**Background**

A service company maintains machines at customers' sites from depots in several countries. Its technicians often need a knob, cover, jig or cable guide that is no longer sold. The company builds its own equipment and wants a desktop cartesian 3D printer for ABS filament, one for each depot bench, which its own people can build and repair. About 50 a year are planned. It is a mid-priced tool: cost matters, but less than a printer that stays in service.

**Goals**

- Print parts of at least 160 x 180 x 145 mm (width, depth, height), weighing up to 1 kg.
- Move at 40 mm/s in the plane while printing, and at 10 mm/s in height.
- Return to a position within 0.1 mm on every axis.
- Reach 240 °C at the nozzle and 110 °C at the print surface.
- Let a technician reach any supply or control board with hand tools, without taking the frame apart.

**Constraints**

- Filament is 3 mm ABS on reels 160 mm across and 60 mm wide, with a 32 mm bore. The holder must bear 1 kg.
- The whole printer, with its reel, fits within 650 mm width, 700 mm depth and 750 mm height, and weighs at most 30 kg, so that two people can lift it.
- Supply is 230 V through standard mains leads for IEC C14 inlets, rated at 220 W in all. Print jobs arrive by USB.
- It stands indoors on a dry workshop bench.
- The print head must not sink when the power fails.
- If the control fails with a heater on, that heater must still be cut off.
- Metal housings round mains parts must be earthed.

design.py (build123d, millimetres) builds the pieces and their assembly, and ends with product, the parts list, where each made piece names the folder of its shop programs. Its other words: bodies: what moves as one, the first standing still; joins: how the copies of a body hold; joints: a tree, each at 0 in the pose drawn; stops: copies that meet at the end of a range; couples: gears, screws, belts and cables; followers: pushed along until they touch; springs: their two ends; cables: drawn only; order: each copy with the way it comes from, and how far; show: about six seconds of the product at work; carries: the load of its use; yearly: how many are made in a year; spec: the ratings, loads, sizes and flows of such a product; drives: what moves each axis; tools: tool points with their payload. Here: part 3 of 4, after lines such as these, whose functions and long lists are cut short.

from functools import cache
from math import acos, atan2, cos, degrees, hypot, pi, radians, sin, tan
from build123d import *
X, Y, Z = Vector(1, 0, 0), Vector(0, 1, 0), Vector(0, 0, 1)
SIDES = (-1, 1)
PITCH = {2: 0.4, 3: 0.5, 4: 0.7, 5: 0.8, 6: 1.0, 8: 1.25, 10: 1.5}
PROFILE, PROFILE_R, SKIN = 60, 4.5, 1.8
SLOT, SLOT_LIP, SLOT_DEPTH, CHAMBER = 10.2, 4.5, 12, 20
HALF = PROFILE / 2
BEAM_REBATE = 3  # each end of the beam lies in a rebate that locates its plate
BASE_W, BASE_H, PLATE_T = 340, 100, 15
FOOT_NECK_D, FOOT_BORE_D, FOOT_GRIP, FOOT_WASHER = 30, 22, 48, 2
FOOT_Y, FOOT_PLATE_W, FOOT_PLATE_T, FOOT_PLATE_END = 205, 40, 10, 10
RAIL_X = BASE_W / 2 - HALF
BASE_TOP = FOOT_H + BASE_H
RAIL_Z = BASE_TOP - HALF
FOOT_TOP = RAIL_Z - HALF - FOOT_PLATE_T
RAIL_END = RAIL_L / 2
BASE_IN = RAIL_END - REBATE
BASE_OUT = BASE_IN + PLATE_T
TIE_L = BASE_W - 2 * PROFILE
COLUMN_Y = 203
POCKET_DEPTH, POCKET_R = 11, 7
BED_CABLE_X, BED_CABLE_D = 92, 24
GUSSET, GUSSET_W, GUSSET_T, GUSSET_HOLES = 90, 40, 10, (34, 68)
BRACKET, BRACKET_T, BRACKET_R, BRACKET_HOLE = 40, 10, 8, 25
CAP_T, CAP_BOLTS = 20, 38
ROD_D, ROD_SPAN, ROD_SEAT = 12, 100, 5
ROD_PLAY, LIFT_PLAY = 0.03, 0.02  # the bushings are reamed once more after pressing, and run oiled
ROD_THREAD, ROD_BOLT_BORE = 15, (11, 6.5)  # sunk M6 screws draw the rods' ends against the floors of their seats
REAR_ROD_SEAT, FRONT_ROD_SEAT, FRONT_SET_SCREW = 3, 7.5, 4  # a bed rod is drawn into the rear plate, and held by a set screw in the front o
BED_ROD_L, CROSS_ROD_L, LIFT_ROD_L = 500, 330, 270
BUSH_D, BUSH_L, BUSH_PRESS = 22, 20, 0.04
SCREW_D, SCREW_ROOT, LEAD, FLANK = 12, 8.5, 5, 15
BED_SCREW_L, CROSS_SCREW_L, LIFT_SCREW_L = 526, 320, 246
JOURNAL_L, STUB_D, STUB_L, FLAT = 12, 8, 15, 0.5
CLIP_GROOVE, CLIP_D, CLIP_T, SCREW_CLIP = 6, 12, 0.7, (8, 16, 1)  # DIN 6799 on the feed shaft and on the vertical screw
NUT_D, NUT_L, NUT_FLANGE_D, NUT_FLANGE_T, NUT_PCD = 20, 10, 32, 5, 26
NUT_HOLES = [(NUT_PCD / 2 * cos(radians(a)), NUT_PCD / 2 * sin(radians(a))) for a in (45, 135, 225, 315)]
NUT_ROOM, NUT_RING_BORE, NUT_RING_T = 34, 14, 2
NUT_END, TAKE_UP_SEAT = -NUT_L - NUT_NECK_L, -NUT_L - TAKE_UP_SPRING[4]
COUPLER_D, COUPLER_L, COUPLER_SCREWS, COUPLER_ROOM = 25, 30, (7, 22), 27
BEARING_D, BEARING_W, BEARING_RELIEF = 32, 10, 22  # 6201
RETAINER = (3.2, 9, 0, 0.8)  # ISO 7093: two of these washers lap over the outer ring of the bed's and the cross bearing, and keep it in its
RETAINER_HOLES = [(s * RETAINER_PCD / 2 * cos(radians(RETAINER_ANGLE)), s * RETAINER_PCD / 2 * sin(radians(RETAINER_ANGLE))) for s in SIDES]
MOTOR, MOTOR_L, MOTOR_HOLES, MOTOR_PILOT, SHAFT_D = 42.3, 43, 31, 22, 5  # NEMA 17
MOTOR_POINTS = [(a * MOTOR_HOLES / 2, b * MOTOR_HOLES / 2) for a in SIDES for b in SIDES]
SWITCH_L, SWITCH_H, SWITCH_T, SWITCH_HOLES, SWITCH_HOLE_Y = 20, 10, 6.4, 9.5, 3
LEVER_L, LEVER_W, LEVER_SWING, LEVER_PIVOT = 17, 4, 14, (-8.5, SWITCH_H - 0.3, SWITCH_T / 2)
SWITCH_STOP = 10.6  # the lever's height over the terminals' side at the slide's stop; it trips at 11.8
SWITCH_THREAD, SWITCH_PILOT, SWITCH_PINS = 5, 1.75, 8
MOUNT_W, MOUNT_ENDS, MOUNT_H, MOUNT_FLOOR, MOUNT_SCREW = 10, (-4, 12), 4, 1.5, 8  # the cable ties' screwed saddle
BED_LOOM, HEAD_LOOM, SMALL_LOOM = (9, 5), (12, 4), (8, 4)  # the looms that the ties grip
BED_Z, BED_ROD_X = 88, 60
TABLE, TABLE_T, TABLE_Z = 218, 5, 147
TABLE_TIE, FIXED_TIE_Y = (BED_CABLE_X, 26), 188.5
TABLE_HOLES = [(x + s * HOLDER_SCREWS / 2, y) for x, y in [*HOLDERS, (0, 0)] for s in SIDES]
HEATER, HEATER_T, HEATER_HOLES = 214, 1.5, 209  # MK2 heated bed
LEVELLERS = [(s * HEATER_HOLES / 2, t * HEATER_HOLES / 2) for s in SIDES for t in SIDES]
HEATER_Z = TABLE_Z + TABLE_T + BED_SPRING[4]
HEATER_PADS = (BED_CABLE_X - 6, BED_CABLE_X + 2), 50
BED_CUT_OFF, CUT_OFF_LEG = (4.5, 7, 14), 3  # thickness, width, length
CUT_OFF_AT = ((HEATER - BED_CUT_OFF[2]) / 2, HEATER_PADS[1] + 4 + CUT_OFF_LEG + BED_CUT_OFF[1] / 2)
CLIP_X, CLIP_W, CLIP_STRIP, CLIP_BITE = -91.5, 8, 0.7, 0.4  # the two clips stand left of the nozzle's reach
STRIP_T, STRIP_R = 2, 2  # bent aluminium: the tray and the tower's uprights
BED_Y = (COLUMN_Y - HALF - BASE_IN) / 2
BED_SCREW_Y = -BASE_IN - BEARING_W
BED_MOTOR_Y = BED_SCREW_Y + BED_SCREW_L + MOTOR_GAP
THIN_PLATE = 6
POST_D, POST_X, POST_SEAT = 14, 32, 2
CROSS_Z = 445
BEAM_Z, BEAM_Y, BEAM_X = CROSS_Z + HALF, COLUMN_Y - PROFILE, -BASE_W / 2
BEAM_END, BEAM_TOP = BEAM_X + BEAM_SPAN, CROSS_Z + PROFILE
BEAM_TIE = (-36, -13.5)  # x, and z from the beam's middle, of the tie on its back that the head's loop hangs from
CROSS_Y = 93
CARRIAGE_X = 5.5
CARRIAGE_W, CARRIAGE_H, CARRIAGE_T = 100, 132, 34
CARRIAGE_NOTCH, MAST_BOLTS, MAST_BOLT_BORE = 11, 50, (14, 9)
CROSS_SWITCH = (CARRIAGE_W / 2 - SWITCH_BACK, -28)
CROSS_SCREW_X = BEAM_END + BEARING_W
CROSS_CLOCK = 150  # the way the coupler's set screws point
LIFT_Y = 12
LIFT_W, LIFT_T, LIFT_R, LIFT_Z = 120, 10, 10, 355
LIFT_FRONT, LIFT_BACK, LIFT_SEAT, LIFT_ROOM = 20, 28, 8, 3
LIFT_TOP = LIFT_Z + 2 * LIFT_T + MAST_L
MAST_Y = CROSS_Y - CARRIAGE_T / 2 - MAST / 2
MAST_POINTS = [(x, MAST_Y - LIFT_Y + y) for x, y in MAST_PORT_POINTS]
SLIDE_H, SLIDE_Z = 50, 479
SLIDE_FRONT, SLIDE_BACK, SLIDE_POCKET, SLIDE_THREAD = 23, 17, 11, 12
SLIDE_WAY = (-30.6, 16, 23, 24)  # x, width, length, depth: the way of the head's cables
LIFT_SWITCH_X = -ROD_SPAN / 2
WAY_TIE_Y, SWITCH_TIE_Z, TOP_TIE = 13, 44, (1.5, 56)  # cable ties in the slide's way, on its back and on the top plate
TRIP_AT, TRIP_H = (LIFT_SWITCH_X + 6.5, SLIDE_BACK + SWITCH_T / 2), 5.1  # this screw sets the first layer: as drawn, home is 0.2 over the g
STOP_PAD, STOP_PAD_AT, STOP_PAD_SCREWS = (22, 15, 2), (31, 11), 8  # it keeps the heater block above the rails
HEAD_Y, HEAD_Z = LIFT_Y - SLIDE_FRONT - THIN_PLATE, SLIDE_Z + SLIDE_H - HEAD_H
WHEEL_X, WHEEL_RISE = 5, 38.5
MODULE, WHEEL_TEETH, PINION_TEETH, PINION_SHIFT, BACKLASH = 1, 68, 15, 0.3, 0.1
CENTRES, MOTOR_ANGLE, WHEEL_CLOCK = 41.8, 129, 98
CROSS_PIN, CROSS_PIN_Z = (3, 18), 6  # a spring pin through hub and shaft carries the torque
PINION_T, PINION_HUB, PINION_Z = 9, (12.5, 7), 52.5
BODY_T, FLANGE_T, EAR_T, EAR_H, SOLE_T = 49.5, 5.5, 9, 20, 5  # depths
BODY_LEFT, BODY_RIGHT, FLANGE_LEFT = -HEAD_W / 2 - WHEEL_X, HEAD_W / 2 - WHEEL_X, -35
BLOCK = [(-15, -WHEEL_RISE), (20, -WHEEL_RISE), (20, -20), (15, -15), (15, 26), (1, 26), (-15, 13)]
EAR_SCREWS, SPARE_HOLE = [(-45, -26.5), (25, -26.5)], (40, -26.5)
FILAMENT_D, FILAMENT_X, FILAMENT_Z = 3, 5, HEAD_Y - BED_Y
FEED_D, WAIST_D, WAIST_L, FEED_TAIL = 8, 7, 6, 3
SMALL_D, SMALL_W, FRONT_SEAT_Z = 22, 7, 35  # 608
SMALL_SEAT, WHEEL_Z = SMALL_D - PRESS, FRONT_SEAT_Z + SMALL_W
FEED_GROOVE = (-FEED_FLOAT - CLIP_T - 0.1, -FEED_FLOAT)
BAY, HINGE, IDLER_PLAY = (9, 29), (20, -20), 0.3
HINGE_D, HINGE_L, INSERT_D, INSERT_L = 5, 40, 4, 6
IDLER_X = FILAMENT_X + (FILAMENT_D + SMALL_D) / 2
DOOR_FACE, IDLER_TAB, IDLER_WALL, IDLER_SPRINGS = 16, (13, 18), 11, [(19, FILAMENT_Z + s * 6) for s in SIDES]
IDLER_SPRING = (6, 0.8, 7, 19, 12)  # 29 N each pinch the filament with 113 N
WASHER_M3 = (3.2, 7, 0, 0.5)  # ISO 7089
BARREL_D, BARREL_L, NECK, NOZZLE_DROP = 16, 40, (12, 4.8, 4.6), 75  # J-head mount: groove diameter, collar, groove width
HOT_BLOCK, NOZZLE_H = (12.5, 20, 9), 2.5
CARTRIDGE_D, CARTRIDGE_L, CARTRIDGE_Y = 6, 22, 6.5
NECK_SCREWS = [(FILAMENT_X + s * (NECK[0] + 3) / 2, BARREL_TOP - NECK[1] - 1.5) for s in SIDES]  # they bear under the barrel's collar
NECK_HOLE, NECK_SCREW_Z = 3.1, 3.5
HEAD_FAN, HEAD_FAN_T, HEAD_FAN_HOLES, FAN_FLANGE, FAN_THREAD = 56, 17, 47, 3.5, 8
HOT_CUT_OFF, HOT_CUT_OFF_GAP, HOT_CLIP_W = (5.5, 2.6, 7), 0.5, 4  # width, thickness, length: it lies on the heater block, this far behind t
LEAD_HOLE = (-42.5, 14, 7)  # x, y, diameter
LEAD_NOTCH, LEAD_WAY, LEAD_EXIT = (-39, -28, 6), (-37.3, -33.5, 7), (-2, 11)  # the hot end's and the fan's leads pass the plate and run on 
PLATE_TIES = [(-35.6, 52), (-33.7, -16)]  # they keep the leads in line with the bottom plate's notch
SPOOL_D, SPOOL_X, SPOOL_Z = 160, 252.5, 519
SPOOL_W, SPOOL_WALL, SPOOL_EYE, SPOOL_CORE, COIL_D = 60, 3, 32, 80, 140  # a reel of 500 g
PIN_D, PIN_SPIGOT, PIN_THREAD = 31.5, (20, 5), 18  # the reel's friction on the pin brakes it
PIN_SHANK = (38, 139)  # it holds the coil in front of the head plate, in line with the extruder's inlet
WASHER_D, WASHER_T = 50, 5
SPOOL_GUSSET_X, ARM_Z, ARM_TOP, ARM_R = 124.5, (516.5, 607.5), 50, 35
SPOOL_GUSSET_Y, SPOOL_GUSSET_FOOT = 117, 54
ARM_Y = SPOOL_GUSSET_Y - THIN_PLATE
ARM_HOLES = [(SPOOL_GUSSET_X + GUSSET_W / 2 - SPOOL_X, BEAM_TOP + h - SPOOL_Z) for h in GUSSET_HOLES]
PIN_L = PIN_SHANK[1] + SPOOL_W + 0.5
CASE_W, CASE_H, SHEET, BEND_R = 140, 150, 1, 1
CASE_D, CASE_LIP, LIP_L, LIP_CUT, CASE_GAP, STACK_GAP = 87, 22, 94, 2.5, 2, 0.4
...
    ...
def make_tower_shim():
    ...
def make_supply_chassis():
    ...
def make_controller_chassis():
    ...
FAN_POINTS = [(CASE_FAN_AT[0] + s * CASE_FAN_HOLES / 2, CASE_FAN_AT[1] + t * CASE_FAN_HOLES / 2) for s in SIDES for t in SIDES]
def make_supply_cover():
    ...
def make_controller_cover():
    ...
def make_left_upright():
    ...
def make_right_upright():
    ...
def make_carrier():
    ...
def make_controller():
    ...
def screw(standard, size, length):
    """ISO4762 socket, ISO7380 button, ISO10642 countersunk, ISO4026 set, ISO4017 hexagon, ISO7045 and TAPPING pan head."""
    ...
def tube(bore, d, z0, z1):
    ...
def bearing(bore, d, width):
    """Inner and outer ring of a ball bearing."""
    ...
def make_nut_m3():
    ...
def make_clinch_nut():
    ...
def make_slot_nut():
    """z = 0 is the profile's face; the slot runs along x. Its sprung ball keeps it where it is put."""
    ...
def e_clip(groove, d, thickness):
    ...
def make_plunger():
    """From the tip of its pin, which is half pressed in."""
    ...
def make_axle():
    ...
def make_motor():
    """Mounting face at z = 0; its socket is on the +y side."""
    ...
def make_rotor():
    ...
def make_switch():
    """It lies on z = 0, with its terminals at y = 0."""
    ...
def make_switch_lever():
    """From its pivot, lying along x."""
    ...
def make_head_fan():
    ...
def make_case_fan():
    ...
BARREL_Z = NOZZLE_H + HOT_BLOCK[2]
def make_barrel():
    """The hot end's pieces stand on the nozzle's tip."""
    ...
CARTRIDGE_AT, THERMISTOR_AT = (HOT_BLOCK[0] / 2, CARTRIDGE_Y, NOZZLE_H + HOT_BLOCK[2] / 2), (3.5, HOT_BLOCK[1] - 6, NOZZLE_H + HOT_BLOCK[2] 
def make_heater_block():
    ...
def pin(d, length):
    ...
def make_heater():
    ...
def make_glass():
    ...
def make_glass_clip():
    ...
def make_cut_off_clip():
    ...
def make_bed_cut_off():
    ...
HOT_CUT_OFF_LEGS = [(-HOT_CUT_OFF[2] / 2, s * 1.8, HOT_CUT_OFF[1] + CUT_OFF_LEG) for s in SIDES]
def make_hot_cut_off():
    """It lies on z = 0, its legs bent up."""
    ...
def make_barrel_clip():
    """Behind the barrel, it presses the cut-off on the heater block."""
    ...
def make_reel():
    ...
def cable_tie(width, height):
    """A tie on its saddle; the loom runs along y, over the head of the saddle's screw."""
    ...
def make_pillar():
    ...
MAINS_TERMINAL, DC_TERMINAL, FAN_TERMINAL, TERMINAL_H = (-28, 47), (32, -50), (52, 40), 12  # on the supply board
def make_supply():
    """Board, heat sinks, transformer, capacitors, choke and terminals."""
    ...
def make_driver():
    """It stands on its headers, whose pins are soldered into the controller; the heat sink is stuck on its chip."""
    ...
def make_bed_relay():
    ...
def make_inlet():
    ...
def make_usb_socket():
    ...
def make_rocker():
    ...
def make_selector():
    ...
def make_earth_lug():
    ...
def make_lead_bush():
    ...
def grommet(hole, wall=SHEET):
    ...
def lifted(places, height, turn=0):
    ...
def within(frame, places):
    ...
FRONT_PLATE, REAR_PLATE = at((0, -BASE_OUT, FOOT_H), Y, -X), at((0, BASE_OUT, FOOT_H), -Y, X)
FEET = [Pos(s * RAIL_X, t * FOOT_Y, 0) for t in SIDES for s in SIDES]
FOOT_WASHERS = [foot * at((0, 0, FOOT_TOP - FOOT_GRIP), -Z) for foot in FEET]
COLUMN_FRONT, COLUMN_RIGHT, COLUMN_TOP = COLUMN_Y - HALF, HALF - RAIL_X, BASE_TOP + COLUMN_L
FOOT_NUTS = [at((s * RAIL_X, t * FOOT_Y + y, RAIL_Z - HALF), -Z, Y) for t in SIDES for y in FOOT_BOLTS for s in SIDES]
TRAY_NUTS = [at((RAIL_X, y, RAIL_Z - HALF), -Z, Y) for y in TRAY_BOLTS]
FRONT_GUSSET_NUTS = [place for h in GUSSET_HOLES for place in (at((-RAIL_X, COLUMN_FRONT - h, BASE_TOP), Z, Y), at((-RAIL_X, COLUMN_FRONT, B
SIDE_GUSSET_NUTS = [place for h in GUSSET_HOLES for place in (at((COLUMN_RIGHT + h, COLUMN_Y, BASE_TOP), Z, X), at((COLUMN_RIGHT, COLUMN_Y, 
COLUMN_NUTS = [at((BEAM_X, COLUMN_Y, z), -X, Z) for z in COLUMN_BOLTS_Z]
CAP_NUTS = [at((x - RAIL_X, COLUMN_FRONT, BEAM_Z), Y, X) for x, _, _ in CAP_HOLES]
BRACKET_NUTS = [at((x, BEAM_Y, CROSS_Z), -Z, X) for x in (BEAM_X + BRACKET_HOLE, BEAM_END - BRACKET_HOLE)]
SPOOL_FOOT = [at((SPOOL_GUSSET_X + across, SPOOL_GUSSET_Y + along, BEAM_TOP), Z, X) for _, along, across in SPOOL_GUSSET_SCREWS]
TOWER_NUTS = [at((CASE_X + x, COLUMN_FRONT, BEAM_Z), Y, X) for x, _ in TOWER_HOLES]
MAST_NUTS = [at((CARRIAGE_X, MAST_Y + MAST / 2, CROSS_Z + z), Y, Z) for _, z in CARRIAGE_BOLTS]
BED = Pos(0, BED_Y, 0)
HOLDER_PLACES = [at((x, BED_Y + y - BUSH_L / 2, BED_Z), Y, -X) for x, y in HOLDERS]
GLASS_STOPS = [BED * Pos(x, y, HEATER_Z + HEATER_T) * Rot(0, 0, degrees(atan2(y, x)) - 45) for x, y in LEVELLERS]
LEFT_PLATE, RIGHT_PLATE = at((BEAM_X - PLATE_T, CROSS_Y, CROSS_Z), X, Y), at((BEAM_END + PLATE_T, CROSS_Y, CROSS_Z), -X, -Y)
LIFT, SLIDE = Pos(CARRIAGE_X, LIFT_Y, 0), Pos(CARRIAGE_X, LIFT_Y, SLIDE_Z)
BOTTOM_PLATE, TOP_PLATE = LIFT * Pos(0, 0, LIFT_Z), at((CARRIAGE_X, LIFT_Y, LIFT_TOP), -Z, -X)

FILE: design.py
ROD_BOLTS = [place for plate, seats in ((REAR_PLATE, BASE_SEATS), (LEFT_PLATE, END_SEATS), (RIGHT_PLATE, END_SEATS)) for place in within(plate, on(ROD_BOLT_BORE[1], seats, -Z))]
TRIP = BOTTOM_PLATE * at((*TRIP_AT, 0), -Z, X)
EXTRUDER = at((CARRIAGE_X + WHEEL_X, HEAD_Y, HEAD_Z + WHEEL_RISE), -Y, X)
FEED = EXTRUDER * Rot(0, 0, WHEEL_CLOCK)
PINION_CLOCK = MOTOR_ANGLE + 180 - (WHEEL_CLOCK - MOTOR_ANGLE + 180 / WHEEL_TEETH) * WHEEL_TEETH / PINION_TEETH
PINION = EXTRUDER * Pos(*turned(CENTRES, 0), PINION_Z) * Rot(0, 0, PINION_CLOCK)
FEED_BEARINGS = lifted([EXTRUDER], 0) + lifted([EXTRUDER], FRONT_SEAT_Z)
IDLER = EXTRUDER * Pos(IDLER_X, 0, FILAMENT_Z - SMALL_W / 2)
HOT_END = EXTRUDER * at((FILAMENT_X, -NOZZLE_DROP, FILAMENT_Z), Y, X)
HOT_CUT_OFF_AT = HOT_END * Pos(0, (BARREL_D + HOT_CUT_OFF[0]) / 2 + HOT_CUT_OFF_GAP, BARREL_Z)
BED_SPRINGS, DOOR_SPRINGS = within(BED, on(TABLE_Z + TABLE_T, LEVELLERS)), [EXTRUDER * at((IDLER_TAB[1], y, z), X) for y, z in IDLER_SPRINGS]

# The drives in the order bed, cross, vertical, extruder
SCREWS = [at((0, BED_SCREW_Y, BED_Z), Y, Z), at((CROSS_SCREW_X, CROSS_Y, CROSS_Z), -X, Z) * Rot(0, 0, CROSS_CLOCK), at((CARRIAGE_X, LIFT_Y, LIFT_Z), Z, X)]
NUTS = [at((0, BED_NUT_Y, BED_Z), Y, Z), at((CROSS_NUT_X, CROSS_Y, CROSS_Z), X, Z), at((CARRIAGE_X, LIFT_Y, LIFT_NUT_Z), -Z, X)]
COUPLERS = [place * Pos(0, 0, length - STUB_L) for place, length in zip(SCREWS, (BED_SCREW_L, CROSS_SCREW_L, LIFT_SCREW_L))]
BEARINGS = [*SCREWS[:2], SCREWS[2] * Pos(0, 0, LIFT_T - LIFT_SEAT)]
RETAINERS = within(FRONT_PLATE, on(PLATE_T, BASE_RETAINERS)) + within(RIGHT_PLATE, on(PLATE_T, RETAINER_HOLES))
MOTORS = [at((0, BED_MOTOR_Y, BED_Z), -Y, X), at((BEAM_X - PLATE_T, CROSS_Y, CROSS_Z), X, -Z), TOP_PLATE,
          EXTRUDER * Pos(*turned(CENTRES, 0), BODY_T - FLANGE_T) * Rot(0, 0, MOTOR_ANGLE)]
ROTORS = [at(motor.position, Plane(motor).z_dir, Plane(driven).x_dir) for motor, driven in zip(MOTORS, [*SCREWS, PINION])]

SWITCHES = [at((BED_ROD_X, COLUMN_FRONT + SWITCH_STOP, RAIL_Z - HALF), -Z, X),
            at((CARRIAGE_X + CARRIAGE_W / 2 - SWITCH_STOP, CROSS_Y - CARRIAGE_T / 2, CROSS_Z + CROSS_SWITCH[1]), -Y, -Z),
            at((CARRIAGE_X + LIFT_SWITCH_X, LIFT_Y + SLIDE_BACK, SLIDE_Z + SWITCH_STOP), Y, X)]
LEVERS = [place * Pos(LEVER_PIVOT) * Rot(0, 0, LEVER_SWING) for place in SWITCHES]
SWITCH_SCREWS = [place * Pos(s * SWITCH_HOLES / 2, SWITCH_HOLE_Y, SWITCH_T) for place in SWITCHES for s in SIDES]

SPOOL = at((SPOOL_X, ARM_Y, SPOOL_Z), -Y, X)
REEL = SPOOL * Pos(0, (PIN_D - SPOOL_EYE) / 2, PIN_SHANK[1] + 0.2)  # it hangs on the pin
SPOOL_WASHERS = [SPOOL * Pos(0, 0, PIN_L), SPOOL * at((0, 0, -THIN_PLATE), -Z)]

CASES = [Pos(CASE_X, CASE_Y, BASE_TOP + k * CASE_H) for k in range(3)]
CARDS = [case * at((CASE_W / 2, CARD_Y, CASE_H / 2), Y, -X) for case in CASES]
CONTROLLER, BED_RELAY = (CARDS[2] * Pos(0, rise, STANDOFF_H) for rise in (BOARD_RISE, RELAY_RISE))


def in_cases(points, y, z_dir=Y, x_dir=X, cases=CASES):
    return [case * at((x, y, z), z_dir, x_dir) for case in cases for x, z in points]


INLETS = [case * at((CASE_W, *INLET_AT), X, Y) for case in CASES]
EARTHS = in_cases([EARTH], SHEET, Y, Z) + in_cases([COVER_EARTH], CASE_D - SHEET, -Y, Z, CASES[:2])

# Cable ties at both ends of each loom that moves
BACK_TIES = [EXTRUDER * at((x, y, -THIN_PLATE), -Z, X) for x, y in PLATE_TIES]
BED_TIES = [at((BED_CABLE_X, FIXED_TIE_Y, RAIL_Z - HALF), -Z, X), BED * at((*TABLE_TIE, TABLE_Z), -Z, X)]
HEAD_TIES = [at((BEAM_TIE[0], COLUMN_FRONT, BEAM_Z + BEAM_TIE[1]), Y, X), BACK_TIES[0], SLIDE * at((SLIDE_WAY[0], WAY_TIE_Y, SLIDE_WAY[3]), -Z, X)]
SMALL_TIES = [CASES[2] * at((0, *CASE_TIE), -X, Y), LIFT * at((*TOP_TIE, LIFT_TOP), Z, -X), SLIDE * at((LIFT_SWITCH_X, SLIDE_BACK, SWITCH_TIE_Z), Y, X), BACK_TIES[1]]
SADDLE_TAPPING, SADDLE_SCREWS = ([tie * Pos(0, MOUNT_SCREW, MOUNT_FLOOR) for ties in (BED_TIES, HEAD_TIES, SMALL_TIES) for tie in ties[part]] for part in (slice(1), slice(1, None)))

if __name__ == "__main__":
    socket, button, sunk_screw, grub, bolt, pan, tapping = (
        lambda size, length, standard=standard: screw(standard, size, length) for standard in ("ISO4762", "ISO7380", "ISO10642", "ISO4026", "ISO4017", "ISO7045", "TAPPING"))

    def many(part, places):
        return [place * part for place in places]

    slot_nut = make_slot_nut()
    assembly = Compound(children=[
        # base
        *many(make_side_rail(), [at((s * RAIL_X, -RAIL_END, RAIL_Z), Y, X) for s in SIDES]),  # Side rail
        at((-TIE_L / 2, COLUMN_Y, RAIL_Z), X, Y) * make_tie(),  # Tie-1
        *many(button(10, 25), [at((s * (TIE_L / 2 + SLOT_LIP), COLUMN_Y, RAIL_Z), X * s) for s in SIDES]),  # Tie screw
        FRONT_PLATE * make_front_plate(),  # Front plate-1
        REAR_PLATE * make_rear_plate(),  # Rear plate-1
        *many(socket(10, 30), [place for plate in (FRONT_PLATE, REAR_PLATE) for place in within(plate, on(0, BASE_BOLTS, -Z))]),  # Base screw
        *many(make_foot_plate(), lifted(FEET, FOOT_TOP)),  # Foot plate
        *many(slot_nut, FOOT_NUTS),  # Foot nut
        *many(bolt(8, 20), lifted(FOOT_NUTS, FOOT_PLATE_T)),  # Foot bolt
        *many(make_foot(), FEET),  # Foot
        *many(tube(10.5, 20, 0, FOOT_WASHER), FOOT_WASHERS),  # Foot washer
        *many(socket(10, 60), lifted(FOOT_WASHERS, FOOT_WASHER)),  # Foot screw
        REAR_PLATE * at((*BED_CABLE_HOLE, 0), -Z) * grommet(BED_CABLE_D, PLATE_T - POCKET_DEPTH),  # Bed grommet-1
        Pos(RAIL_X, 0, RAIL_Z - HALF) * make_cable_tray(),  # Cable tray-1
        *many(slot_nut, TRAY_NUTS),  # Tray nut
        *many(button(8, 12), lifted(TRAY_NUTS, STRIP_T)),  # Tray screw
        # column and beam
        at((-RAIL_X, COLUMN_Y, COLUMN_TOP), -Z, X) * make_column(),  # Column-1
        *many(make_gusset(), [at((-RAIL_X - GUSSET_W / 2, COLUMN_FRONT, BASE_TOP), X, Z), at((COLUMN_RIGHT, COLUMN_Y + GUSSET_W / 2, BASE_TOP), -Y, X)]),  # Gusset
        *many(slot_nut, FRONT_GUSSET_NUTS + SIDE_GUSSET_NUTS),  # Gusset nut
        *many(bolt(8, 20), lifted(FRONT_GUSSET_NUTS, GUSSET_T) + lifted(SIDE_GUSSET_NUTS, GUSSET_T, 90)),  # Gusset bolt
        Pos(-RAIL_X, COLUMN_Y, COLUMN_TOP) * make_column_cap(),  # Column cap-1
        Pos(-RAIL_X, COLUMN_Y, COLUMN_TOP + CAP_T) * socket(10, 40),  # Column screw-1
        at((BEAM_X - BEAM_REBATE, BEAM_Y, BEAM_Z), X, Y) * make_beam(),  # Beam-1
        *many(slot_nut, CAP_NUTS),  # Cap nut
        *many(socket(8, 70), lifted(CAP_NUTS, PROFILE)),  # Cap screw
        LEFT_PLATE * make_left_plate(),  # Left plate-1
        RIGHT_PLATE * make_right_plate(),  # Right plate-1
        *many(socket(10, 35), [at((BEAM_X - PLATE_T, BEAM_Y, BEAM_Z), -X), at((BEAM_END + PLATE_T, BEAM_Y, BEAM_Z), X)]),  # Beam screw
        *many(slot_nut, COLUMN_NUTS),  # Column nut
        *many(bolt(8, 25), lifted(COLUMN_NUTS, PLATE_T, 90) + [at((BEAM_END + PLATE_T, BEAM_Y, CROSS_Z - BRACKET_HOLE), X, Y)]),  # Plate bolt
        at((BEAM_X, BEAM_Y - BRACKET / 2, CROSS_Z), Y, X) * make_left_bracket(),  # Left bracket-1
        at((BEAM_END, BEAM_Y + BRACKET / 2, CROSS_Z), -Y, -X) * make_right_bracket(),  # Right bracket-1
        *many(slot_nut, BRACKET_NUTS),  # Bracket nut
        *many(bolt(8, 20), [*lifted(BRACKET_NUTS[:1], BRACKET_T), at((BEAM_X + BRACKET_T, BEAM_Y, CROSS_Z - BRACKET_HOLE), X, Y)]),  # Bracket bolt
        BRACKET_NUTS[1] * Pos(0, 0, BRACKET_T) * sunk_screw(8, 20),  # Bracket screw-1
        # rods and drives
        *many(make_bed_rod(), [at((s * BED_ROD_X, BASE_IN + REAR_ROD_SEAT - BED_ROD_L, BED_Z), Y) for s in SIDES]),  # Bed rod
        *many(make_cross_rod(), [at((BEAM_X - ROD_SEAT, CROSS_Y, CROSS_Z + z), X) for _, z in END_SEATS]),  # Cross rod
        *many(make_lift_rod(), within(LIFT, on(LIFT_Z, LIFT_SEATS))),  # Vertical rod
        *many(socket(6, 16), ROD_BOLTS),  # Rod end screw
        *many(grub(4, 16), within(FRONT_PLATE, lifted(BASE_SET_SCREWS, (ROD_D - ROD_PLAY) / 2 + 16 - BASE_AXIS[1]))),  # Bed rod screw
        SCREWS[0] * make_bed_screw(),  # Bed screw-1
        SCREWS[1] * make_cross_screw(),  # Cross screw-1
        SCREWS[2] * make_lift_screw(),  # Vertical screw-1
        SCREWS[2] * Pos(0, 0, JOURNAL_L) * e_clip(*SCREW_CLIP),  # Screw clip-1
        *many(make_drive_nut(), NUTS),  # Drive nut
        *many(make_take_up_spring(), lifted(NUTS, TAKE_UP_SEAT)),  # Take-up spring
        *many(make_take_up_nut(), NUTS),  # Take-up nut
        *many(make_nut_ring(), lifted(NUTS, NUT_FLANGE_T)),  # Nut ring
        *many(socket(3, 12), [place for nut in NUTS for place in within(nut, on(NUT_FLANGE_T + NUT_RING_T, NUT_HOLES))]),  # Flange screw
        *many(make_coupler(), COUPLERS),  # Coupler
        *many(grub(4, 8), [place * at((d / 2 - FLAT + 8, 0, z), X) for place in COUPLERS for d, z in zip((STUB_D, SHAFT_D), COUPLER_SCREWS)]),  # Coupler screw
        *many(bearing(SCREW_D, BEARING_D, BEARING_W)[0], BEARINGS),  # Screw bearing inner
        *many(bearing(SCREW_D, BEARING_D, BEARING_W)[1], BEARINGS),  # Screw bearing outer
        *many(tube(*RETAINER), RETAINERS),  # Retaining washer
        *many(button(3, 6), lifted(RETAINERS, RETAINER[3])),  # Retaining screw
        *many(make_motor(), MOTORS),  # Motor
        *many(make_rotor(), ROTORS),  # Rotor
        *many(button(3, 10), within(MOTORS[0], on(THIN_PLATE, MOTOR_POINTS))),  # Bed motor screw
        *many(button(3, 18), within(MOTORS[1], on(PLATE_T, MOTOR_POINTS))),  # Cross motor screw
        *many(button(3, 14), within(MOTORS[2], on(LIFT_T, MOTOR_POINTS))),  # Vertical motor screw
        *many(tube(*WASHER_M3), within(MOTORS[3], on(FLANGE_T, MOTOR_POINTS))),  # Motor washer
        *many(button(3, 10), within(MOTORS[3], on(FLANGE_T + WASHER_M3[3], MOTOR_POINTS))),  # Extruder motor screw
        *many(make_switch(), SWITCHES),  # Home switch
        *many(make_switch_lever(), LEVERS),  # Switch lever
        *many(tapping(2.2, 13), SWITCH_SCREWS[:2]),  # Switch tapping screw
        *many(socket(2, 10), SWITCH_SCREWS[2:]),  # Switch screw
        # bed
        MOTORS[0] * make_motor_plate(),  # Motor plate-1
        *many(make_motor_post(), within(MOTORS[0], on(THIN_PLATE - POST_SEAT, MOTOR_PLATE_HOLES))),  # Motor post
        *many(socket(6, 50), within(MOTORS[0], on(0, MOTOR_PLATE_HOLES, -Z))),  # Post screw
        *many(make_bushing_holder(), HOLDER_PLACES),  # Bushing holder
        *many(make_bushing(), HOLDER_PLACES + [at((CARRIAGE_X + s * CARRIAGE_W / 2, CROSS_Y, CROSS_Z + z), X * -s) for s in SIDES for _, z in END_SEATS]),  # Bushing
        at((0, BED_Y - BUSH_L / 2, BED_Z), Y, -X) * make_table_block(),  # Table block-1
        BED * Pos(0, 0, TABLE_Z) * make_table(),  # Table-1
        *many(socket(5, 14), within(BED, on(TABLE_Z + TABLE_T, TABLE_HOLES))),  # Table screw
        *many(make_spring(), BED_SPRINGS),  # Spring
        BED * Pos(0, 0, HEATER_Z) * make_heater(),  # Heated bed-1
        BED * Pos(*CUT_OFF_AT, HEATER_Z - BED_CUT_OFF[0] / 2) * make_bed_cut_off(),  # Bed cut-off-1
        BED * at((HEATER / 2, CUT_OFF_AT[1], HEATER_Z - BED_CUT_OFF[0] + CLIP_BITE / 2), Z, -Y) * make_cut_off_clip(),  # Cut-off clip-1
        *many(make_glass_stop(), GLASS_STOPS),  # Glass stop
        *many(button(3, 18), lifted(GLASS_STOPS, SHEET)),  # Levelling screw
        BED * Pos(0, 0, HEATER_Z + HEATER_T) * make_glass(),  # Glass-1
        *many(make_glass_clip(), [BED * at((CLIP_X, t * HEATER / 2, HEATER_Z), Z, X * t) for t in SIDES]),  # Glass clip
        # carriage and slide
        at((CARRIAGE_X, CROSS_Y, CROSS_Z), -Y, X) * make_carriage(),  # Carriage-1
        Pos(CARRIAGE_X, MAST_Y, LIFT_Z + LIFT_T) * make_mast(),  # Mast-1
        *many(slot_nut, MAST_NUTS),  # Mast nut
        *many(socket(8, 35), lifted(MAST_NUTS, CARRIAGE_T - MAST_BOLT_BORE[1])),  # Carriage screw
        BOTTOM_PLATE * make_bottom_plate(),  # Bottom plate-1
        TOP_PLATE * make_top_plate(),  # Top plate-1
        *many(socket(5, 20), [place for plate in (BOTTOM_PLATE, TOP_PLATE) for place in within(plate, on(0, MAST_POINTS, -Z))]),  # Mast screw
        *many(grub(5, 20), [plate * at((x, (ROD_D - LIFT_PLAY) / 2 + 20, z), Y) for plate in (BOTTOM_PLATE, TOP_PLATE) for x, _, z in LIFT_SET_SCREWS]),  # Rod screw
        BOTTOM_PLATE * Pos(*STOP_PAD_AT, LIFT_T) * make_stop_pad(),  # Stop pad-1
        *many(button(3, 14), within(BOTTOM_PLATE, on(0, STOP_PAD_PLACES, -Z))),  # Pad screw
        TRIP * make_nut_m3(),  # Trip nut-1
        TRIP * Pos(0, 0, 20 - LIFT_T - TRIP_H) * socket(3, 20),  # Trip screw-1
        SLIDE * make_slide(),  # Slide-1
        *many(make_plunger(), within(SLIDE, lifted(PLUNGER_HOLES, (ROD_D - LIFT_PLAY) / 2 - SLIDE_BACK))),  # Plunger
        *many(make_slim_bushing(), within(SLIDE, on(0, LIFT_SEATS) + on(SLIDE_H - BUSH_L, LIFT_SEATS))),  # Slim bushing
        # head
        EXTRUDER * make_head_plate(),  # Head plate-1
        *many(socket(8, 16), within(EXTRUDER, on(0, HEAD_BOLTS))),  # Head screw
        EXTRUDER * Pos(*LEAD_HOLE[:2]) * make_lead_bush(),  # Lead bush-1
        EXTRUDER * make_extruder_body(),  # Extruder body-1
        *many(tube(5, 6, -6, 0), within(EXTRUDER, on(0, EAR_SCREWS, -Z))),  # Large insert
        *many(sunk_screw(5, 12), within(EXTRUDER, on(-THIN_PLATE, EAR_SCREWS, -Z))),  # Ear screw
        *many(tube(3, INSERT_D, -INSERT_L, 0), within(EXTRUDER, INSERTS)),  # Insert
        *many(socket(3, 45), within(EXTRUDER, on(NECK_SCREW_Z, NECK_SCREWS, -Z))),  # Neck screw
        EXTRUDER * Pos(*HINGE, INSERT_L) * tube(3.2, HINGE_D, 0, HINGE_L),  # Hinge sleeve-1
        EXTRUDER * Pos(*HINGE, HINGE_TOP) * socket(3, 45),  # Hinge screw-1
        EXTRUDER * make_extruder_cover(),  # Extruder cover-1
        EXTRUDER * Pos(IDLER_X, 0, FILAMENT_Z - 9) * make_axle(),  # Idler axle-1
        *many(bearing(FEED_D, SMALL_D, SMALL_W)[0], [*FEED_BEARINGS, IDLER]),  # Feed bearing inner
        *many(bearing(FEED_D, SMALL_D, SMALL_W)[1], [*FEED_BEARINGS, IDLER]),  # Feed bearing outer
        *many(make_idler_spring(), DOOR_SPRINGS),  # Idler spring
        *many(tube(*WASHER_M3), lifted(DOOR_SPRINGS, IDLER_SPRING[4])),  # Tension washer
        *many(button(3, 25), lifted(DOOR_SPRINGS, IDLER_SPRING[4] + WASHER_M3[3])),  # Tension screw
        FEED * make_feed_shaft(),  # Feed shaft-1
        FEED * Pos(0, 0, FEED_GROOVE[0] + 0.05) * e_clip(CLIP_GROOVE, CLIP_D, CLIP_T),  # Shaft clip-1
        FEED * Pos(0, 0, WHEEL_Z) * make_wheel(),  # Large gear-1
        FEED * at((-CROSS_PIN[1] / 2, 0, WHEEL_Z + CROSS_PIN_Z), X) * ring(1.8, *CROSS_PIN, 0.2),  # Gear pin-1
        PINION * make_pinion(),  # Pinion-1
        PINION * at((SHAFT_D / 2 - FLAT + 4, 0, PINION_SCREW_Z), X) * grub(3, 4),  # Pinion screw-1
        HOT_END * make_barrel(),  # Hot end barrel-1
        HOT_END * make_heater_block(),  # Nozzle block-1
        HOT_END * at(CARTRIDGE_AT, X) * pin(CARTRIDGE_D, CARTRIDGE_L),  # Heater cartridge-1
        HOT_END * at(THERMISTOR_AT, Y) * Pos(0, 0, 0.5) * pin(2, 4),  # Thermistor-1
        HOT_CUT_OFF_AT * make_hot_cut_off(),  # Hot end cut-off-1
        HOT_CUT_OFF_AT * Pos(0, HOT_CUT_OFF[0] / 2, CLIP_BITE / 2 - HOT_BLOCK[2]) * make_barrel_clip(),  # Barrel clip-1
        HOT_END * Pos(0, 0, NOZZLE_DROP + BLOCK[4][1]) * pin(FILAMENT_D, NOZZLE_DROP + BLOCK[4][1] - 3.4),  # Filament-1
        EXTRUDER * at((BODY_RIGHT, HEAD_FAN / 2 - WHEEL_RISE, (HEAD_FAN_HOLES - THIN_PLATE) / 2), X, Y) * make_head_fan(),  # Head fan-1
        *many(socket(3, 10), [EXTRUDER * at(p, X) * Pos(0, 0, FAN_FLANGE) for p in FAN_SCREWS]),  # Head fan screw
        # spool
        at((SPOOL_GUSSET_X, SPOOL_GUSSET_Y, BEAM_TOP), X, Y) * make_spool_gusset(),  # Spool gusset-1
        SPOOL_FOOT[0] * slot_nut,  # Spool gusset nut-1
        SPOOL_FOOT[0] * Pos(0, 0, GUSSET_T) * socket(8, 20),  # Spool gusset screw-1
        SPOOL_FOOT[1] * Pos(0, 0, GUSSET_T) * socket(6, 20),  # Spool gusset stay-1
        SPOOL * Pos(0, 0, -THIN_PLATE) * make_spool_bracket(),  # Spool bracket-1
        *many(bolt(8, 16), lifted(within(SPOOL, on(0, ARM_HOLES)), 0, 90)),  # Spool bolt
        SPOOL * make_spool_pin(),  # Spool pin-1
        REEL * make_reel(),  # Spool reel-1
        REEL * tube(SPOOL_CORE, COIL_D, SPOOL_WALL, SPOOL_W - SPOOL_WALL),  # Spool winding-1
        *many(make_spool_washer(), SPOOL_WASHERS),  # Spool washer
        *many(socket(10, 20), lifted(SPOOL_WASHERS, WASHER_T)),  # Pin screw
        # tower
        *many(make_supply_chassis(), CASES[:2]),  # Supply chassis
        CASES[2] * make_controller_chassis(),  # Controller chassis-1
        *many(make_supply_cover(), CASES[:2]),  # Supply cover
        CASES[2] * make_controller_cover(),  # Controller cover-1
        Pos(UPRIGHT_X[0], BASE_OUT, UPRIGHT_Z) * make_left_upright(),  # Left upright-1
        Pos(UPRIGHT_X[1], BASE_OUT, UPRIGHT_Z) * make_right_upright(),  # Right upright-1
        *many(button(5, 10), within(REAR_PLATE, on(-STRIP_T, UPRIGHT_BOLTS, -Z))),  # Upright screw
        at((CASE_X + TOWER_BOLT_X, COLUMN_FRONT, BEAM_Z), Y, X) * make_tower_shim(),  # Tower shim-1
        *many(slot_nut, TOWER_NUTS),  # Tower nut
        *many(button(8, 12), lifted(TOWER_NUTS, 2 * SHEET)),  # Tower screw
        *many(make_clinch_nut(), in_cases(CASE_SCREWS + TAB_SCREWS, CHASSIS_D - SHEET, -Y)),  # Clinch nut
        *many(pan(4, 8), in_cases(TAB_SCREWS, CHASSIS_D + STRIP_T)),  # Tab screw
        *many(pan(4, 8), in_cases(CASE_SCREWS, CASE_D)),  # Case screw
        *many(make_pillar(), in_cases(WINDOWS, 0)),  # Board pillar
        *many(make_supply(), CARDS[:2]),  # Power supply
        CARDS[2] * make_carrier(),  # Carrier-1

        *many(tapping(2.9, 9.5), in_cases(WINDOWS, CARD_Y + PCB_T, cases=CASES[:2]) + in_cases(WINDOWS, CARD_Y + CARRIER_T, cases=CASES[2:])),  # Pillar screw
        *many(tube(3, STANDOFF_D, 0, STANDOFF_H), within(CARDS[2], on(0, STANDOFFS))),  # Standoff
        CONTROLLER * make_controller(),  # Controller-1
        *many(make_driver(), within(CONTROLLER, on(PCB_T, DRIVERS.values()))),  # Stepper driver
        BED_RELAY * make_bed_relay(),  # Bed switch module-1
        *many(pan(3, 6), within(CARDS[2], on(STANDOFF_H + PCB_T, STANDOFFS))),  # Board screw
        *many(make_case_fan(), in_cases([CASE_FAN_AT], CASE_D - SHEET, -Y)),  # Case fan
        *many(tapping(4.8, 9.5), in_cases(FAN_POINTS, CASE_D)),  # Fan screw
        *many(make_inlet(), INLETS[:2]),  # Mains inlet
        INLETS[2] * make_usb_socket(),  # USB socket-1
        *many(make_rocker(), in_cases([ROCKER_AT], CASE_D, cases=CASES[:2])),  # Mains switch
        *many(make_selector(), in_cases([SELECTOR_AT], CASE_D, cases=CASES[:2])),  # Voltage selector
        *many(pan(3, 8), [place * at((0, 0, -SHEET), -Z) for place in EARTHS]),  # Earth screw
        *many(tube(3.2, 6, 0, LOCK_T), EARTHS),  # Earth washer
        *many(make_nut_m3(), lifted(EARTHS, LOCK_T)),  # Earth nut
        *many(make_earth_lug(), lifted(EARTHS, LUG_Z)),  # Earth lug
        *many(tube(3.2, 6, 0, LOCK_T), lifted(EARTHS, LUG_Z + LUG_T)),  # Lug washer
        *many(make_nut_m3(), lifted(EARTHS, LUG_Z + LUG_T + LOCK_T)),  # Lug nut
        *many(grommet(OUTLET_D), in_cases([OUTLET_AT], CASE_D, cases=CASES[:2])),  # Small grommet
        *many(grommet(LOOM_D), [*in_cases([LOOM_REAR], CASE_D, cases=CASES[2:]), CASES[2] * at((0, *LOOM_SIDE), -X)]),  # Large grommet
        *many(cable_tie(*BED_LOOM), BED_TIES),  # Bed cable tie
        *many(cable_tie(*HEAD_LOOM), HEAD_TIES),  # Head cable tie
        *many(cable_tie(*SMALL_LOOM), SMALL_TIES),  # Small cable tie
        *many(tapping(2.9, 6.5), SADDLE_TAPPING),  # Saddle tapping screw
        *many(button(3, 6), SADDLE_SCREWS),  # Saddle screw
    ])


# ================================================================ cables, all of them
# Rails:  mains 230 V 1 A: inlet, switch, supply with its fuse, in each of the two lower cases; earth from the inlet to the supply and a stud each on chassis and cover.
#         bed 12 V 12.5 A from Power supply-1, through the bed switch module (25 A) to the heated bed, 10 A, on 1.5 mm2 silicone.
#         main 12 V 12.5 A from Power supply-2 to the controller, 7 A, on 1.5 mm2; logic 5 V 0.1 A from the controller's regulator.
# Loads:  bed, cross, vertical and extruder motor: an A4988 with a heat sink each, set to 1.2 A a phase, four cores of 0.14 mm2.
#         hot end 3.3 A on 0.5 mm2 and head fan 0.1 A: a MOSFET each; case fans: straight on their rail; two thermistors: analogue inputs;
#         three switches: inputs, normally closed, so that a broken lead stops the homing.
# Heat:   a thermal cut-off lies in one lead of each heater. That of the hot end lies on the brass block, and opens before the barrel melts.
# Stop:   the mains switch of the middle case cuts all drives and the hot end, that of the lowest case the bed.
# Each lead ends in a keyed plug, a tab sleeve or a screw terminal, and each loom that moves runs in a braided sleeve; none of these is drawn
def lead(d, colour, *way, cover="rubber"):
    """A cable through corners that are rounded to 3.3 diameters. A body's name says what the following points are fixed to;
    between two bodies the cable hangs free, from the last point of one to the first of the next."""
    runs = []
    for item in way:
        runs.append((item, [])) if isinstance(item, str) else runs[-1][1].append(Vector(item))
    through = []
    for name, points in runs:
        ways = [(b - a).normalized() for a, b in zip(points, points[1:])]
        stations = [(points[0], ways[0])]
        for corner, before, after in zip(points[1:], ways, ways[1:]):
            reach = 3.3 * d * tan(radians(before.get_angle(after)) / 2)
            stations += [(corner - before * reach, before), (corner + after * reach, after)]
        through += [[name, tuple(point), tuple(heading)] for point, heading in [*stations, (points[-1], ways[-1])]]
    return {"d": d, "finish": f"{colour} {cover}", "through": through}


def sheathed(d, colour):
    """Several cores in one sheath."""
    return lambda *way: [lead(d, colour, *way)]


def beside(way, d, side):
    return [item if isinstance(item, str) else Vector(item) + Vector(1, 1, 1) * (0.36 * d * side) for item in way]


def twin(d, *colours, cover="rubber"):
    """Two single cores side by side; each may go on to an end of its own."""
    return lambda *way, ends=((), ()): [lead(d, colour, *beside(way, d, s), *end, cover=cover) for s, colour, end in zip(SIDES, colours, ends)]


def to_switch(k, *way, fork=(-12, SWITCH_T / 2)):
    """Two cores that part at the end, one to each outer terminal of a home switch."""
    return SIGNAL_LEAD(*way, ends=[[(SWITCHES[k] * Pos(s * SWITCH_PINS, y, z)).position for y, z in (fork, (-3, SWITCH_T / 2))] for s in SIDES])


MOTOR_LEAD, RAIL_LEAD = sheathed(3.5, "black"), twin(2.7, "red", "black")
BED_LEAD, HEATER_LEAD = twin(2.7, "black", "red", cover="silicone"), twin(1.6, "red", "red", cover="silicone")
FAN_LEAD, SIGNAL_LEAD, SENSOR_LEAD = twin(1.1, "red", "black"), twin(1.1, "blue", "black"), twin(1, "white", "white", cover="silicone")
SUPPLY_Y, RELAY_Y, TIED = CARD_Y + TERMINAL_H, CASE_Y + CARD_Y + STANDOFF_H + TERMINAL_H, MOUNT_H + SMALL_LOOM[1] / 2


def from_plug(name, y):
    """Out of a socket of the controller, straight back to y."""
    foot = (CONTROLLER * Pos(*PLUGS[name], PCB_T)).position
    return foot, Vector(foot.X, y, foot.Z)


def to_head(name, z, across, lane):
    """Out of the tower's side at height z, down through the tie on the beam's back, so far across from its middle, and in a hanging loop
    to the back of the slide at x = lane. The loop is tied off at 390 from tie to tie: it reaches every corner and stays above the print."""
    foot, corner = from_plug(name, 214)
    inside = (corner.X, 214, z) if corner.Z > z else (45, 214, z)
    x, y = BEAM_TIE[0] + across, COLUMN_FRONT + TIED
    return "frame", foot, corner, inside, (x, 214, z), (x, y, z), (x, y, 378), "head", (lane, 52, 378)


def through_the_slide(x):
    """Through the tie under the roof of the slide's way, and down through the upper tie on the head plate's back."""
    roof, y = HEAD_TIES[2].position.Z - TIED, HEAD_Y + THIN_PLATE + TIED
    return (x, 52, roof), (x, 11, roof), (x, 11, 465), (x, y, 438), (x, y, 393)


def into_the_body(lane, depth, x):
    """Straight on down through the lower tie, forward through the plate's notch, and so deep in the body's channel across to x."""
    z = EXTRUDER.position.Z + sum(LEAD_WAY[:2]) / 2
    return *through_the_slide(lane), (lane, HEAD_Y + THIN_PLATE + TIED, z), (lane, HEAD_Y - depth, z), (x, HEAD_Y - depth, z)


def down_the_back(x, lane):
    """Out of the controller's cover at x, down behind the tower, and in through the rear plate at x = lane."""
    return (x, 284, 499), (x, 284, 170), (lane, 284, 125), (lane, 284, 85), (lane, 235, 85)


TABLE_LOOM_Z = TABLE_Z - MOUNT_H - BED_LOOM[1] / 2


def to_bed(x, lane):
    """Through the tie under the cross member, along the tray, and in a rolling loop to the tie under the table."""
    fixed = BED_TIES[0].position.Z - MOUNT_H - BED_LOOM[1] / 2
    return (*down_the_back(x, lane), (lane, 205, fixed), (lane, 172, fixed), (lane, 145, 85), (lane, -80, 85),
            "bed", (lane, -80, TABLE_LOOM_Z), (lane, BED_Y + TABLE_TIE[1] + 4, TABLE_LOOM_Z))


def up_to_heater(x, y, below):
    return (x, BED_Y + y, TABLE_LOOM_Z), (x, BED_Y + y, HEATER_Z - below)


def to_carriage(y, lane):
    """Up through the tie on the tower's side at y, and in an arch to the tie on the top plate at x = lane."""
    return (CASE_X - TIED, y, 545), (CASE_X - TIED, y, LIFT_TOP), "carriage", (lane, 85, LIFT_TOP + TIED)


def in_case(case, *points):
    return "frame", *[(case * Pos(point)).position for point in points]


EARTH_WAY = [(120, 45, 133), (110, 45, 133), (100, 45, 142), (14, 45, 142), (14, 3.5, 142), (14, 3.5, 110), (6, 5.3, 97), (6, 5.3, 87)]
COVER_EARTH_WAY = [(120, 48, 133), (112, 48, 133), (112, 74, 133), (114, 81.7, 100), (114, 81.7, 80), (110, 81.7, 68), (110, 81.7, 58)]
CUT_OFF_IN, CUT_OFF_OUT = ((HOT_CUT_OFF_AT * Pos(leg)).position for leg in HOT_CUT_OFF_LEGS)
CABLES = [
    *[cable for case in CASES[:2] for cable in (
        lead(2, "brown", *in_case(case, (120, 51, 128), (102.5, 51, 128), (102.5, 51, 25), (102.5, 70, 25))),  # live, to the switch
        lead(2, "brown", *in_case(case, (97.5, 70, 25), (97.5, 51, 25), (97.5, 51, 122), (97.5, SUPPLY_Y, 122))),  # live, from the switch
        lead(2, "blue", *in_case(case, (120, 39, 122), (106, 39, 122), (106, SUPPLY_Y, 122))),  # neutral
        lead(2, "green", *in_case(case, (120, 43, 131), (101.8, 43, 122), (101.8, SUPPLY_Y, 122))),  # earth, to the supply
        lead(2, "green", *in_case(case, *COVER_EARTH_WAY)),
        *twin(1.8, "red", "red")(*in_case(case, (70, 75, 25), (70, 55, 25), (90, 55, 122), (90, SUPPLY_Y, 122))),  # voltage selector
        *FAN_LEAD(*in_case(case, (18, SUPPLY_Y, 115), (18, 35, 115), (33, 52, 124), (33, 61, 124))))],
    *[lead(2, "green", *in_case(case, *EARTH_WAY)) for case in CASES],
    *RAIL_LEAD("frame", *from_plug("supply", 245), (90.5, 245, 499), (90.5, 276, 499), (90.5, 276, 430), (68, 276, 375), (68, 276, 340), (68, CASE_Y + SUPPLY_Y, 340)),
    *RAIL_LEAD("frame", (90, RELAY_Y, 558), (90, 230, 558), (76, 230, 499), (76, 276, 499), (76, 276, 460), (56, 276, 400), (56, 276, 260), (68, 276, 225),
               (68, 276, 190), (68, CASE_Y + SUPPLY_Y, 190)),  # bed rail
    *SIGNAL_LEAD("frame", *from_plug("bed heater", 214), (116.5, 214, 575), (116.5, RELAY_Y - 4, 575)),
    *FAN_LEAD("frame", *from_plug("case fan", 218), (128, 227, 531), (128, 235, 531)),
    lead(3, "grey", "frame", *from_plug("usb", 219), (54.5, 219, 586), (150, 219, 586)),
    # bed
    *MOTOR_LEAD("frame", *from_plug("bed motor", 240), (85.5, 240, 499), (85.5, 290, 499), (85.5, 290, 150), (0, 334, 150), (0, 334, 115)),
    *BED_LEAD("frame", (110, RELAY_Y, 558), (110, 230, 558), (81, 230, 499), *to_bed(81, 93.5),
              ends=[up_to_heater(91.5, HEATER_PADS[1], 4), up_to_heater(93, CUT_OFF_AT[1] + BED_CUT_OFF[1] / 2 + 2, 2.8)]),
    *SENSOR_LEAD("frame", *from_plug("bed thermistor", 226), (71.5, 226, 499), *to_bed(71.5, 89), *up_to_heater(HEATER_PADS[0][0], HEATER_PADS[1], 4)),
    *to_switch(0, "frame", *from_plug("bed switch", 222), (68.5, 222, 499), *down_the_back(68.5, 84), (BED_ROD_X, 222, 101.5), (BED_ROD_X, 206, 101.5)),
    # cross axis and carriage
    *MOTOR_LEAD("frame", *from_plug("cross motor", 220), (50, 220, 489), (-60, 220, 489), (-105, 252, 478), (-175, 252, 445), (-223, 252, 445), (-223, 120, 445)),
    *MOTOR_LEAD("frame", *from_plug("lift motor", 227), (50, 227, 491), (14, 227, 491), (14, 227, 518), *to_carriage(246.5, 5.5),
                (5.5, 51, LIFT_TOP + TIED), (5.5, 51, 663), (5.5, 39, 663)),
    *to_switch(1, "frame", *from_plug("cross switch", 229), (64.3, 229, 503), (19, 229, 503), (19, 231, 520), *to_carriage(250, 9),
               (9, 56, LIFT_TOP + TIED), (20, 56, 636), (20, 86, 636), (20, 86, 520), (33, 72.8, 520), (33, 72.8, 440)),
    # head
    *MOTOR_LEAD(*to_head("extruder motor", 493, -2.2, -28.9), *through_the_slide(-28.9), (-32, 3, 378), (-32, 3, 361.5), (-32, -19.5, 361.5)),
    *HEATER_LEAD(*to_head("hot end", 498, 1, -25.4), *into_the_body(-25.4, 5.3, 13.4), (13.4, -22.3, 304),
                 ends=[[CUT_OFF_IN + Z * 2.5, CUT_OFF_IN], [(10, -13, 294), (9, -13, 279.5), (4.5, -26.5, 279.5)]]),
    lead(1.6, "red", "head", CUT_OFF_OUT, CUT_OFF_OUT + Z * 6, (14, -11.5, 295.5), (12, -11.5, 279.5), (6.5, -26.5, 279.5), cover="silicone"),
    *SENSOR_LEAD(*to_head("hot end thermistor", 502, 3.2, -22.7), *into_the_body(-22.7, 2.9, 19), (19, -20, 300), (19, -16, 290), (19, -16, 279.5), (19, -21.5, 279.5)),
    *FAN_LEAD(*to_head("head fan", 505.5, 5, -20.5), *into_the_body(-20.5, 1.1, 55.1)),
    *to_switch(2, *to_head("lift switch", 509, -5, -37), (-37, 52, 528), (-44.5, 35, 528), (-44.5, 35, 519), fork=(-20, TIED)),
    # the filament, from the top of the coil in a free arc to the extruder's inlet
    lead(FILAMENT_D, "white", "frame", *[(REEL * Pos(x, (COIL_D + FILAMENT_D) / 2, SPOOL_W / 4)).position for x in (0, -10)],
         "head", *[(EXTRUDER * Pos(FILAMENT_X, BLOCK[4][1] + y, FILAMENT_Z)).position for y in (10, 0)], cover="plastic"),
]


# ================================================================ the product
def some(name, *numbers):
    return [f"{name}-{k}" for k in numbers]


def span(name, last, first=1):
    return some(name, *range(first, last + 1))


def four(name, k):
    return span(name, 4 * k, 4 * k - 3)


def put(copies, way=None, travel=40, **more):
    step = {"put": [copies] if isinstance(copies, str) else copies, **more}
    return step if way is None else {**step, "from": tuple(way), "travel": travel}


def group(name, *steps):
    return {"group": name, "steps": list(steps)}


def rings(name, k):
    return [f"{name} inner-{k}", f"{name} outer-{k}"]


def bearing_steps(k, way):
    return put(rings("Screw bearing", k), way, 15), *[put(span(f"Retaining {name}", 2 * k, 2 * k - 1), way, 10) for name in ("washer", "screw")]


def motor(k):
    return [f"Motor-{k}", f"Rotor-{k}"]


def switch_steps(k, way, screws):
    return put([f"Home switch-{k}", f"Switch lever-{k}"], way, 15), put(screws, way, 15)


def drive_group(k, name, way, travel):
    """The two nuts are pressed together on their spring, and the screw is run through both."""
    flange = Plane(NUTS[k - 1]).z_dir
    return group(f"drive {k}", put(f"Drive nut-{k}"), put(f"Take-up spring-{k}", -flange, 20), put(f"Take-up nut-{k}", -flange, 20),
                 put(f"{name} screw-1", way, travel, lead=LEAD, at=tuple(SCREWS[k - 1].position)))


def nut_steps(k, way, travel):
    return put(f"@drive {k}", way, travel), put(f"Nut ring-{k}", way, travel + 80), put(four("Flange screw", k), way, 30)


def tie_steps(tie, screw_copy, way, travel=15):
    return put(tie, way, travel), put(screw_copy, way, travel)


def earth_steps(k, inward):
    return put(f"Earth screw-{k}", -inward, 10), *[put(f"{name}-{k}", inward, 25) for name in ("Earth washer", "Earth nut", "Earth lug", "Lug washer", "Lug nut")]


def cover_group(k, copy, panel, *earth):
    return group(f"cover {k}", put(copy), *earth, put(f"Case fan-{k}", -Y, 100), put(four("Fan screw", k), Y, 15), put(panel, Y, 25))


def chassis_steps(k, copy):
    return put(copy), put(span("Clinch nut", 8 * k, 8 * k - 7), -Y, 10), put(four("Board pillar", k), Y, 10), *earth_steps(k, Y)


def filling_steps(k, board, inlet):
    return put(board, Z, 140), put(four("Pillar screw", k), Y, 15), put(inlet, X, 25)


def closing_steps(k):
    return put(f"@cover {k}", Y, 110), put(four("Case screw", k), Y, 15)


def made(folder, material, finish, **more):
    return {"folder": folder, "material": material, "finish": finish, **more}


def bought(name, material=None, finish=None, **more):
    return {"bought": name, **({"material": material} if material else {}), **({"finish": finish} if finish else {}), **more}


def female(d, start, end):
    return {"male": False, "d": d, "pitch": PITCH[d], "from": start, "to": end}


ALLOY, EXTRUSION, BENT_ALLOY = "aluminium 6061-T6", "aluminium 6063-T6", "aluminium 5052-H32"
BRIGHT, WHITE, BLACK = "aluminium", "white paint", "blackened steel"
STEPPER = "NEMA 17 stepper motor, 1.8 degree, 1.5 A, 0.4 N m"
HOT_END_UNIT = "J-head hot end for 3 mm filament, 0.5 nozzle, heater 12 V 40 W with 100 k thermistor"
FILAMENT_REEL = "reel 160 x 60, bore 32, with 500 g of ABS filament 3 mm"
MICROSWITCH = "lever microswitch, normally closed, 5 A"
FASTENERS = {
    "ISO4762 M10x60": ["Foot screw"], "ISO4762 M10x40": ["Column screw"], "ISO4762 M10x35": ["Beam screw"],
    "ISO4762 M10x30": ["Base screw"], "ISO4762 M10x20": ["Pin screw"], "ISO4762 M8x70": ["Cap screw"], "ISO4762 M8x35": ["Carriage screw"],
    "ISO4762 M8x20": ["Spool gusset screw"], "ISO4762 M8x16": ["Head screw"], "ISO4762 M6x50": ["Post screw"], "ISO4762 M6x20": ["Spool gusset stay"],
    "ISO4762 M6x16": ["Rod end screw"], "ISO4762 M3x20": ["Trip screw"],
    "ISO4762 M5x20": ["Mast screw"], "ISO4762 M5x14": ["Table screw"], "ISO4762 M3x45": ["Neck screw", "Hinge screw"], "ISO4762 M3x12": ["Flange screw"],
    "ISO4762 M3x10": ["Head fan screw"], "ISO4762 M2x10": ["Switch screw"],
    "ISO4017 M8x25": ["Plate bolt"], "ISO4017 M8x20": ["Foot bolt", "Gusset bolt", "Bracket bolt"], "ISO4017 M8x16": ["Spool bolt"],
    "ISO10642 M8x20": ["Bracket screw"], "ISO10642 M5x12": ["Ear screw"],
    "ISO7380 M10x25": ["Tie screw"], "ISO7380 M8x12": ["Tower screw", "Tray screw"], "ISO7380 M5x10": ["Upright screw"], "ISO7380 M3x25": ["Tension screw"],
    "ISO7380 M3x18": ["Cross motor screw", "Levelling screw"], "ISO7380 M3x14": ["Vertical motor screw", "Pad screw"],
    "ISO7380 M3x10": ["Bed motor screw", "Extruder motor screw"], "ISO7380 M3x6": ["Saddle screw", "Retaining screw"],
    # The set screws, the plungers and the screws of the motors, the nut flanges and the cover's hinge go in with threadlocker, which is no join here
    "ISO4026 M5x20": ["Rod screw"], "ISO4026 M4x16": ["Bed rod screw"], "ISO4026 M4x8": ["Coupler screw"], "ISO4026 M3x4": ["Pinion screw"],
    "ISO7045 M4x8": ["Case screw", "Tab screw"], "ISO7045 M3x8": ["Earth screw"], "ISO7045 M3x6": ["Board screw"],
    "TAPPING 2.2x13": ["Switch tapping screw"], "TAPPING 2.9x6.5": ["Saddle tapping screw"], "TAPPING 2.9x9.5": ["Pillar screw"], "TAPPING 4.8x9.5": ["Fan screw"]}
CROSS_RANGE = [COUPLERS[1].position.X + CARRIAGE_W / 2 - CARRIAGE_X, BEAM_END - CARRIAGE_W / 2 - CARRIAGE_X]
LIFT_RANGE = [LIFT_Z + LIFT_T + THIN_PLATE - SLIDE_Z, COUPLERS[2].position.Z - SLIDE_Z - SLIDE_H]
SLIDES = ("bed", "cross", "vertical")
TURN_PER_MM, GEAR_RATIO = 360 / LEAD, WHEEL_TEETH / PINION_TEETH


def joint(name, kind, base, moves, place, axis, **more):
    return {"name": name, "type": kind, "on": base, "moves": moves, "at": tuple(place.position), "axis": tuple(axis), **more}


def nut_body(k):
    return [f"Drive nut-{k}", f"Take-up spring-{k}", f"Take-up nut-{k}", f"Nut ring-{k}", *four("Flange screw", k)]


def pressing(name, places, spring, bodies):
    """Coil springs, each from the body under it to the body over it."""
    return [{"copy": f"{name}-{k}", "from": [under, tuple(place.position)], "to": [over, tuple(lifted([place], spring[4])[0].position)]}
            for k, (place, (under, over)) in enumerate(zip(places, bodies), 1)]


def screw_body(k, name):
    return [name, f"Coupler-{k}", f"Rotor-{k}", f"Screw bearing inner-{k}", *some("Coupler screw", 2 * k - 1, 2 * k)]


product = {
    "name": "Cartesian filament printer",
    "yearly": 50,
    "pieces": {
        **{name: made(name.lower().replace(" ", "_"), EXTRUSION, BRIGHT) for name in (
            "Side rail", "Tie", "Column", "Beam", "Mast", "Left bracket", "Right bracket")},
        **{name: made(name.lower().replace(" ", "_"), BENT_ALLOY, BRIGHT) for name in ("Left upright", "Right upright", "Cable tray")},
        **{name: made(name.lower().replace(" ", "_"), ALLOY, BRIGHT) for name in (
            "Front plate", "Rear plate", "Foot plate", "Gusset", "Spool gusset", "Column cap", "Left plate", "Right plate", "Coupler",
            "Motor plate", "Motor post", "Bushing holder", "Table block", "Table", "Carriage", "Bottom plate", "Top plate", "Slide", "Head plate",
            "Spool bracket", "Spool pin", "Spool washer", "Carrier", "Nut ring", "Stop pad")},
        **{name: made(name.lower().replace(" ", "_"), "steel DC01", WHITE) for name in ("Supply chassis", "Controller chassis", "Supply cover", "Controller cover")},
        **{name: made(name.lower().replace(" ", "_"), "hardened shaft steel", "steel") for name in ("Bed rod", "Cross rod", "Vertical rod")},
        **{name: made(name.lower().replace(" ", "_"), "galvanised steel DX51D", "zinc steel") for name in ("Tower shim", "Glass stop")},
        **{name: made(name.lower().replace(" ", "_"), "ABS", "white plastic") for name in ("Extruder body", "Extruder cover")},
        "Foot": made("foot", "acetal (POM)", "black plastic"),
        "Bushing": made("bushing", "phosphor bronze", "bronze"),
        "Slim bushing": made("slim_bushing", "phosphor bronze", "bronze"),
        "Drive nut": made("drive_nut", "acetal (POM)", "white plastic"),
        "Take-up nut": made("take_up_nut", "acetal (POM)", "white plastic"),
        "Spring": made("spring", "stainless steel 304", "stainless steel"),
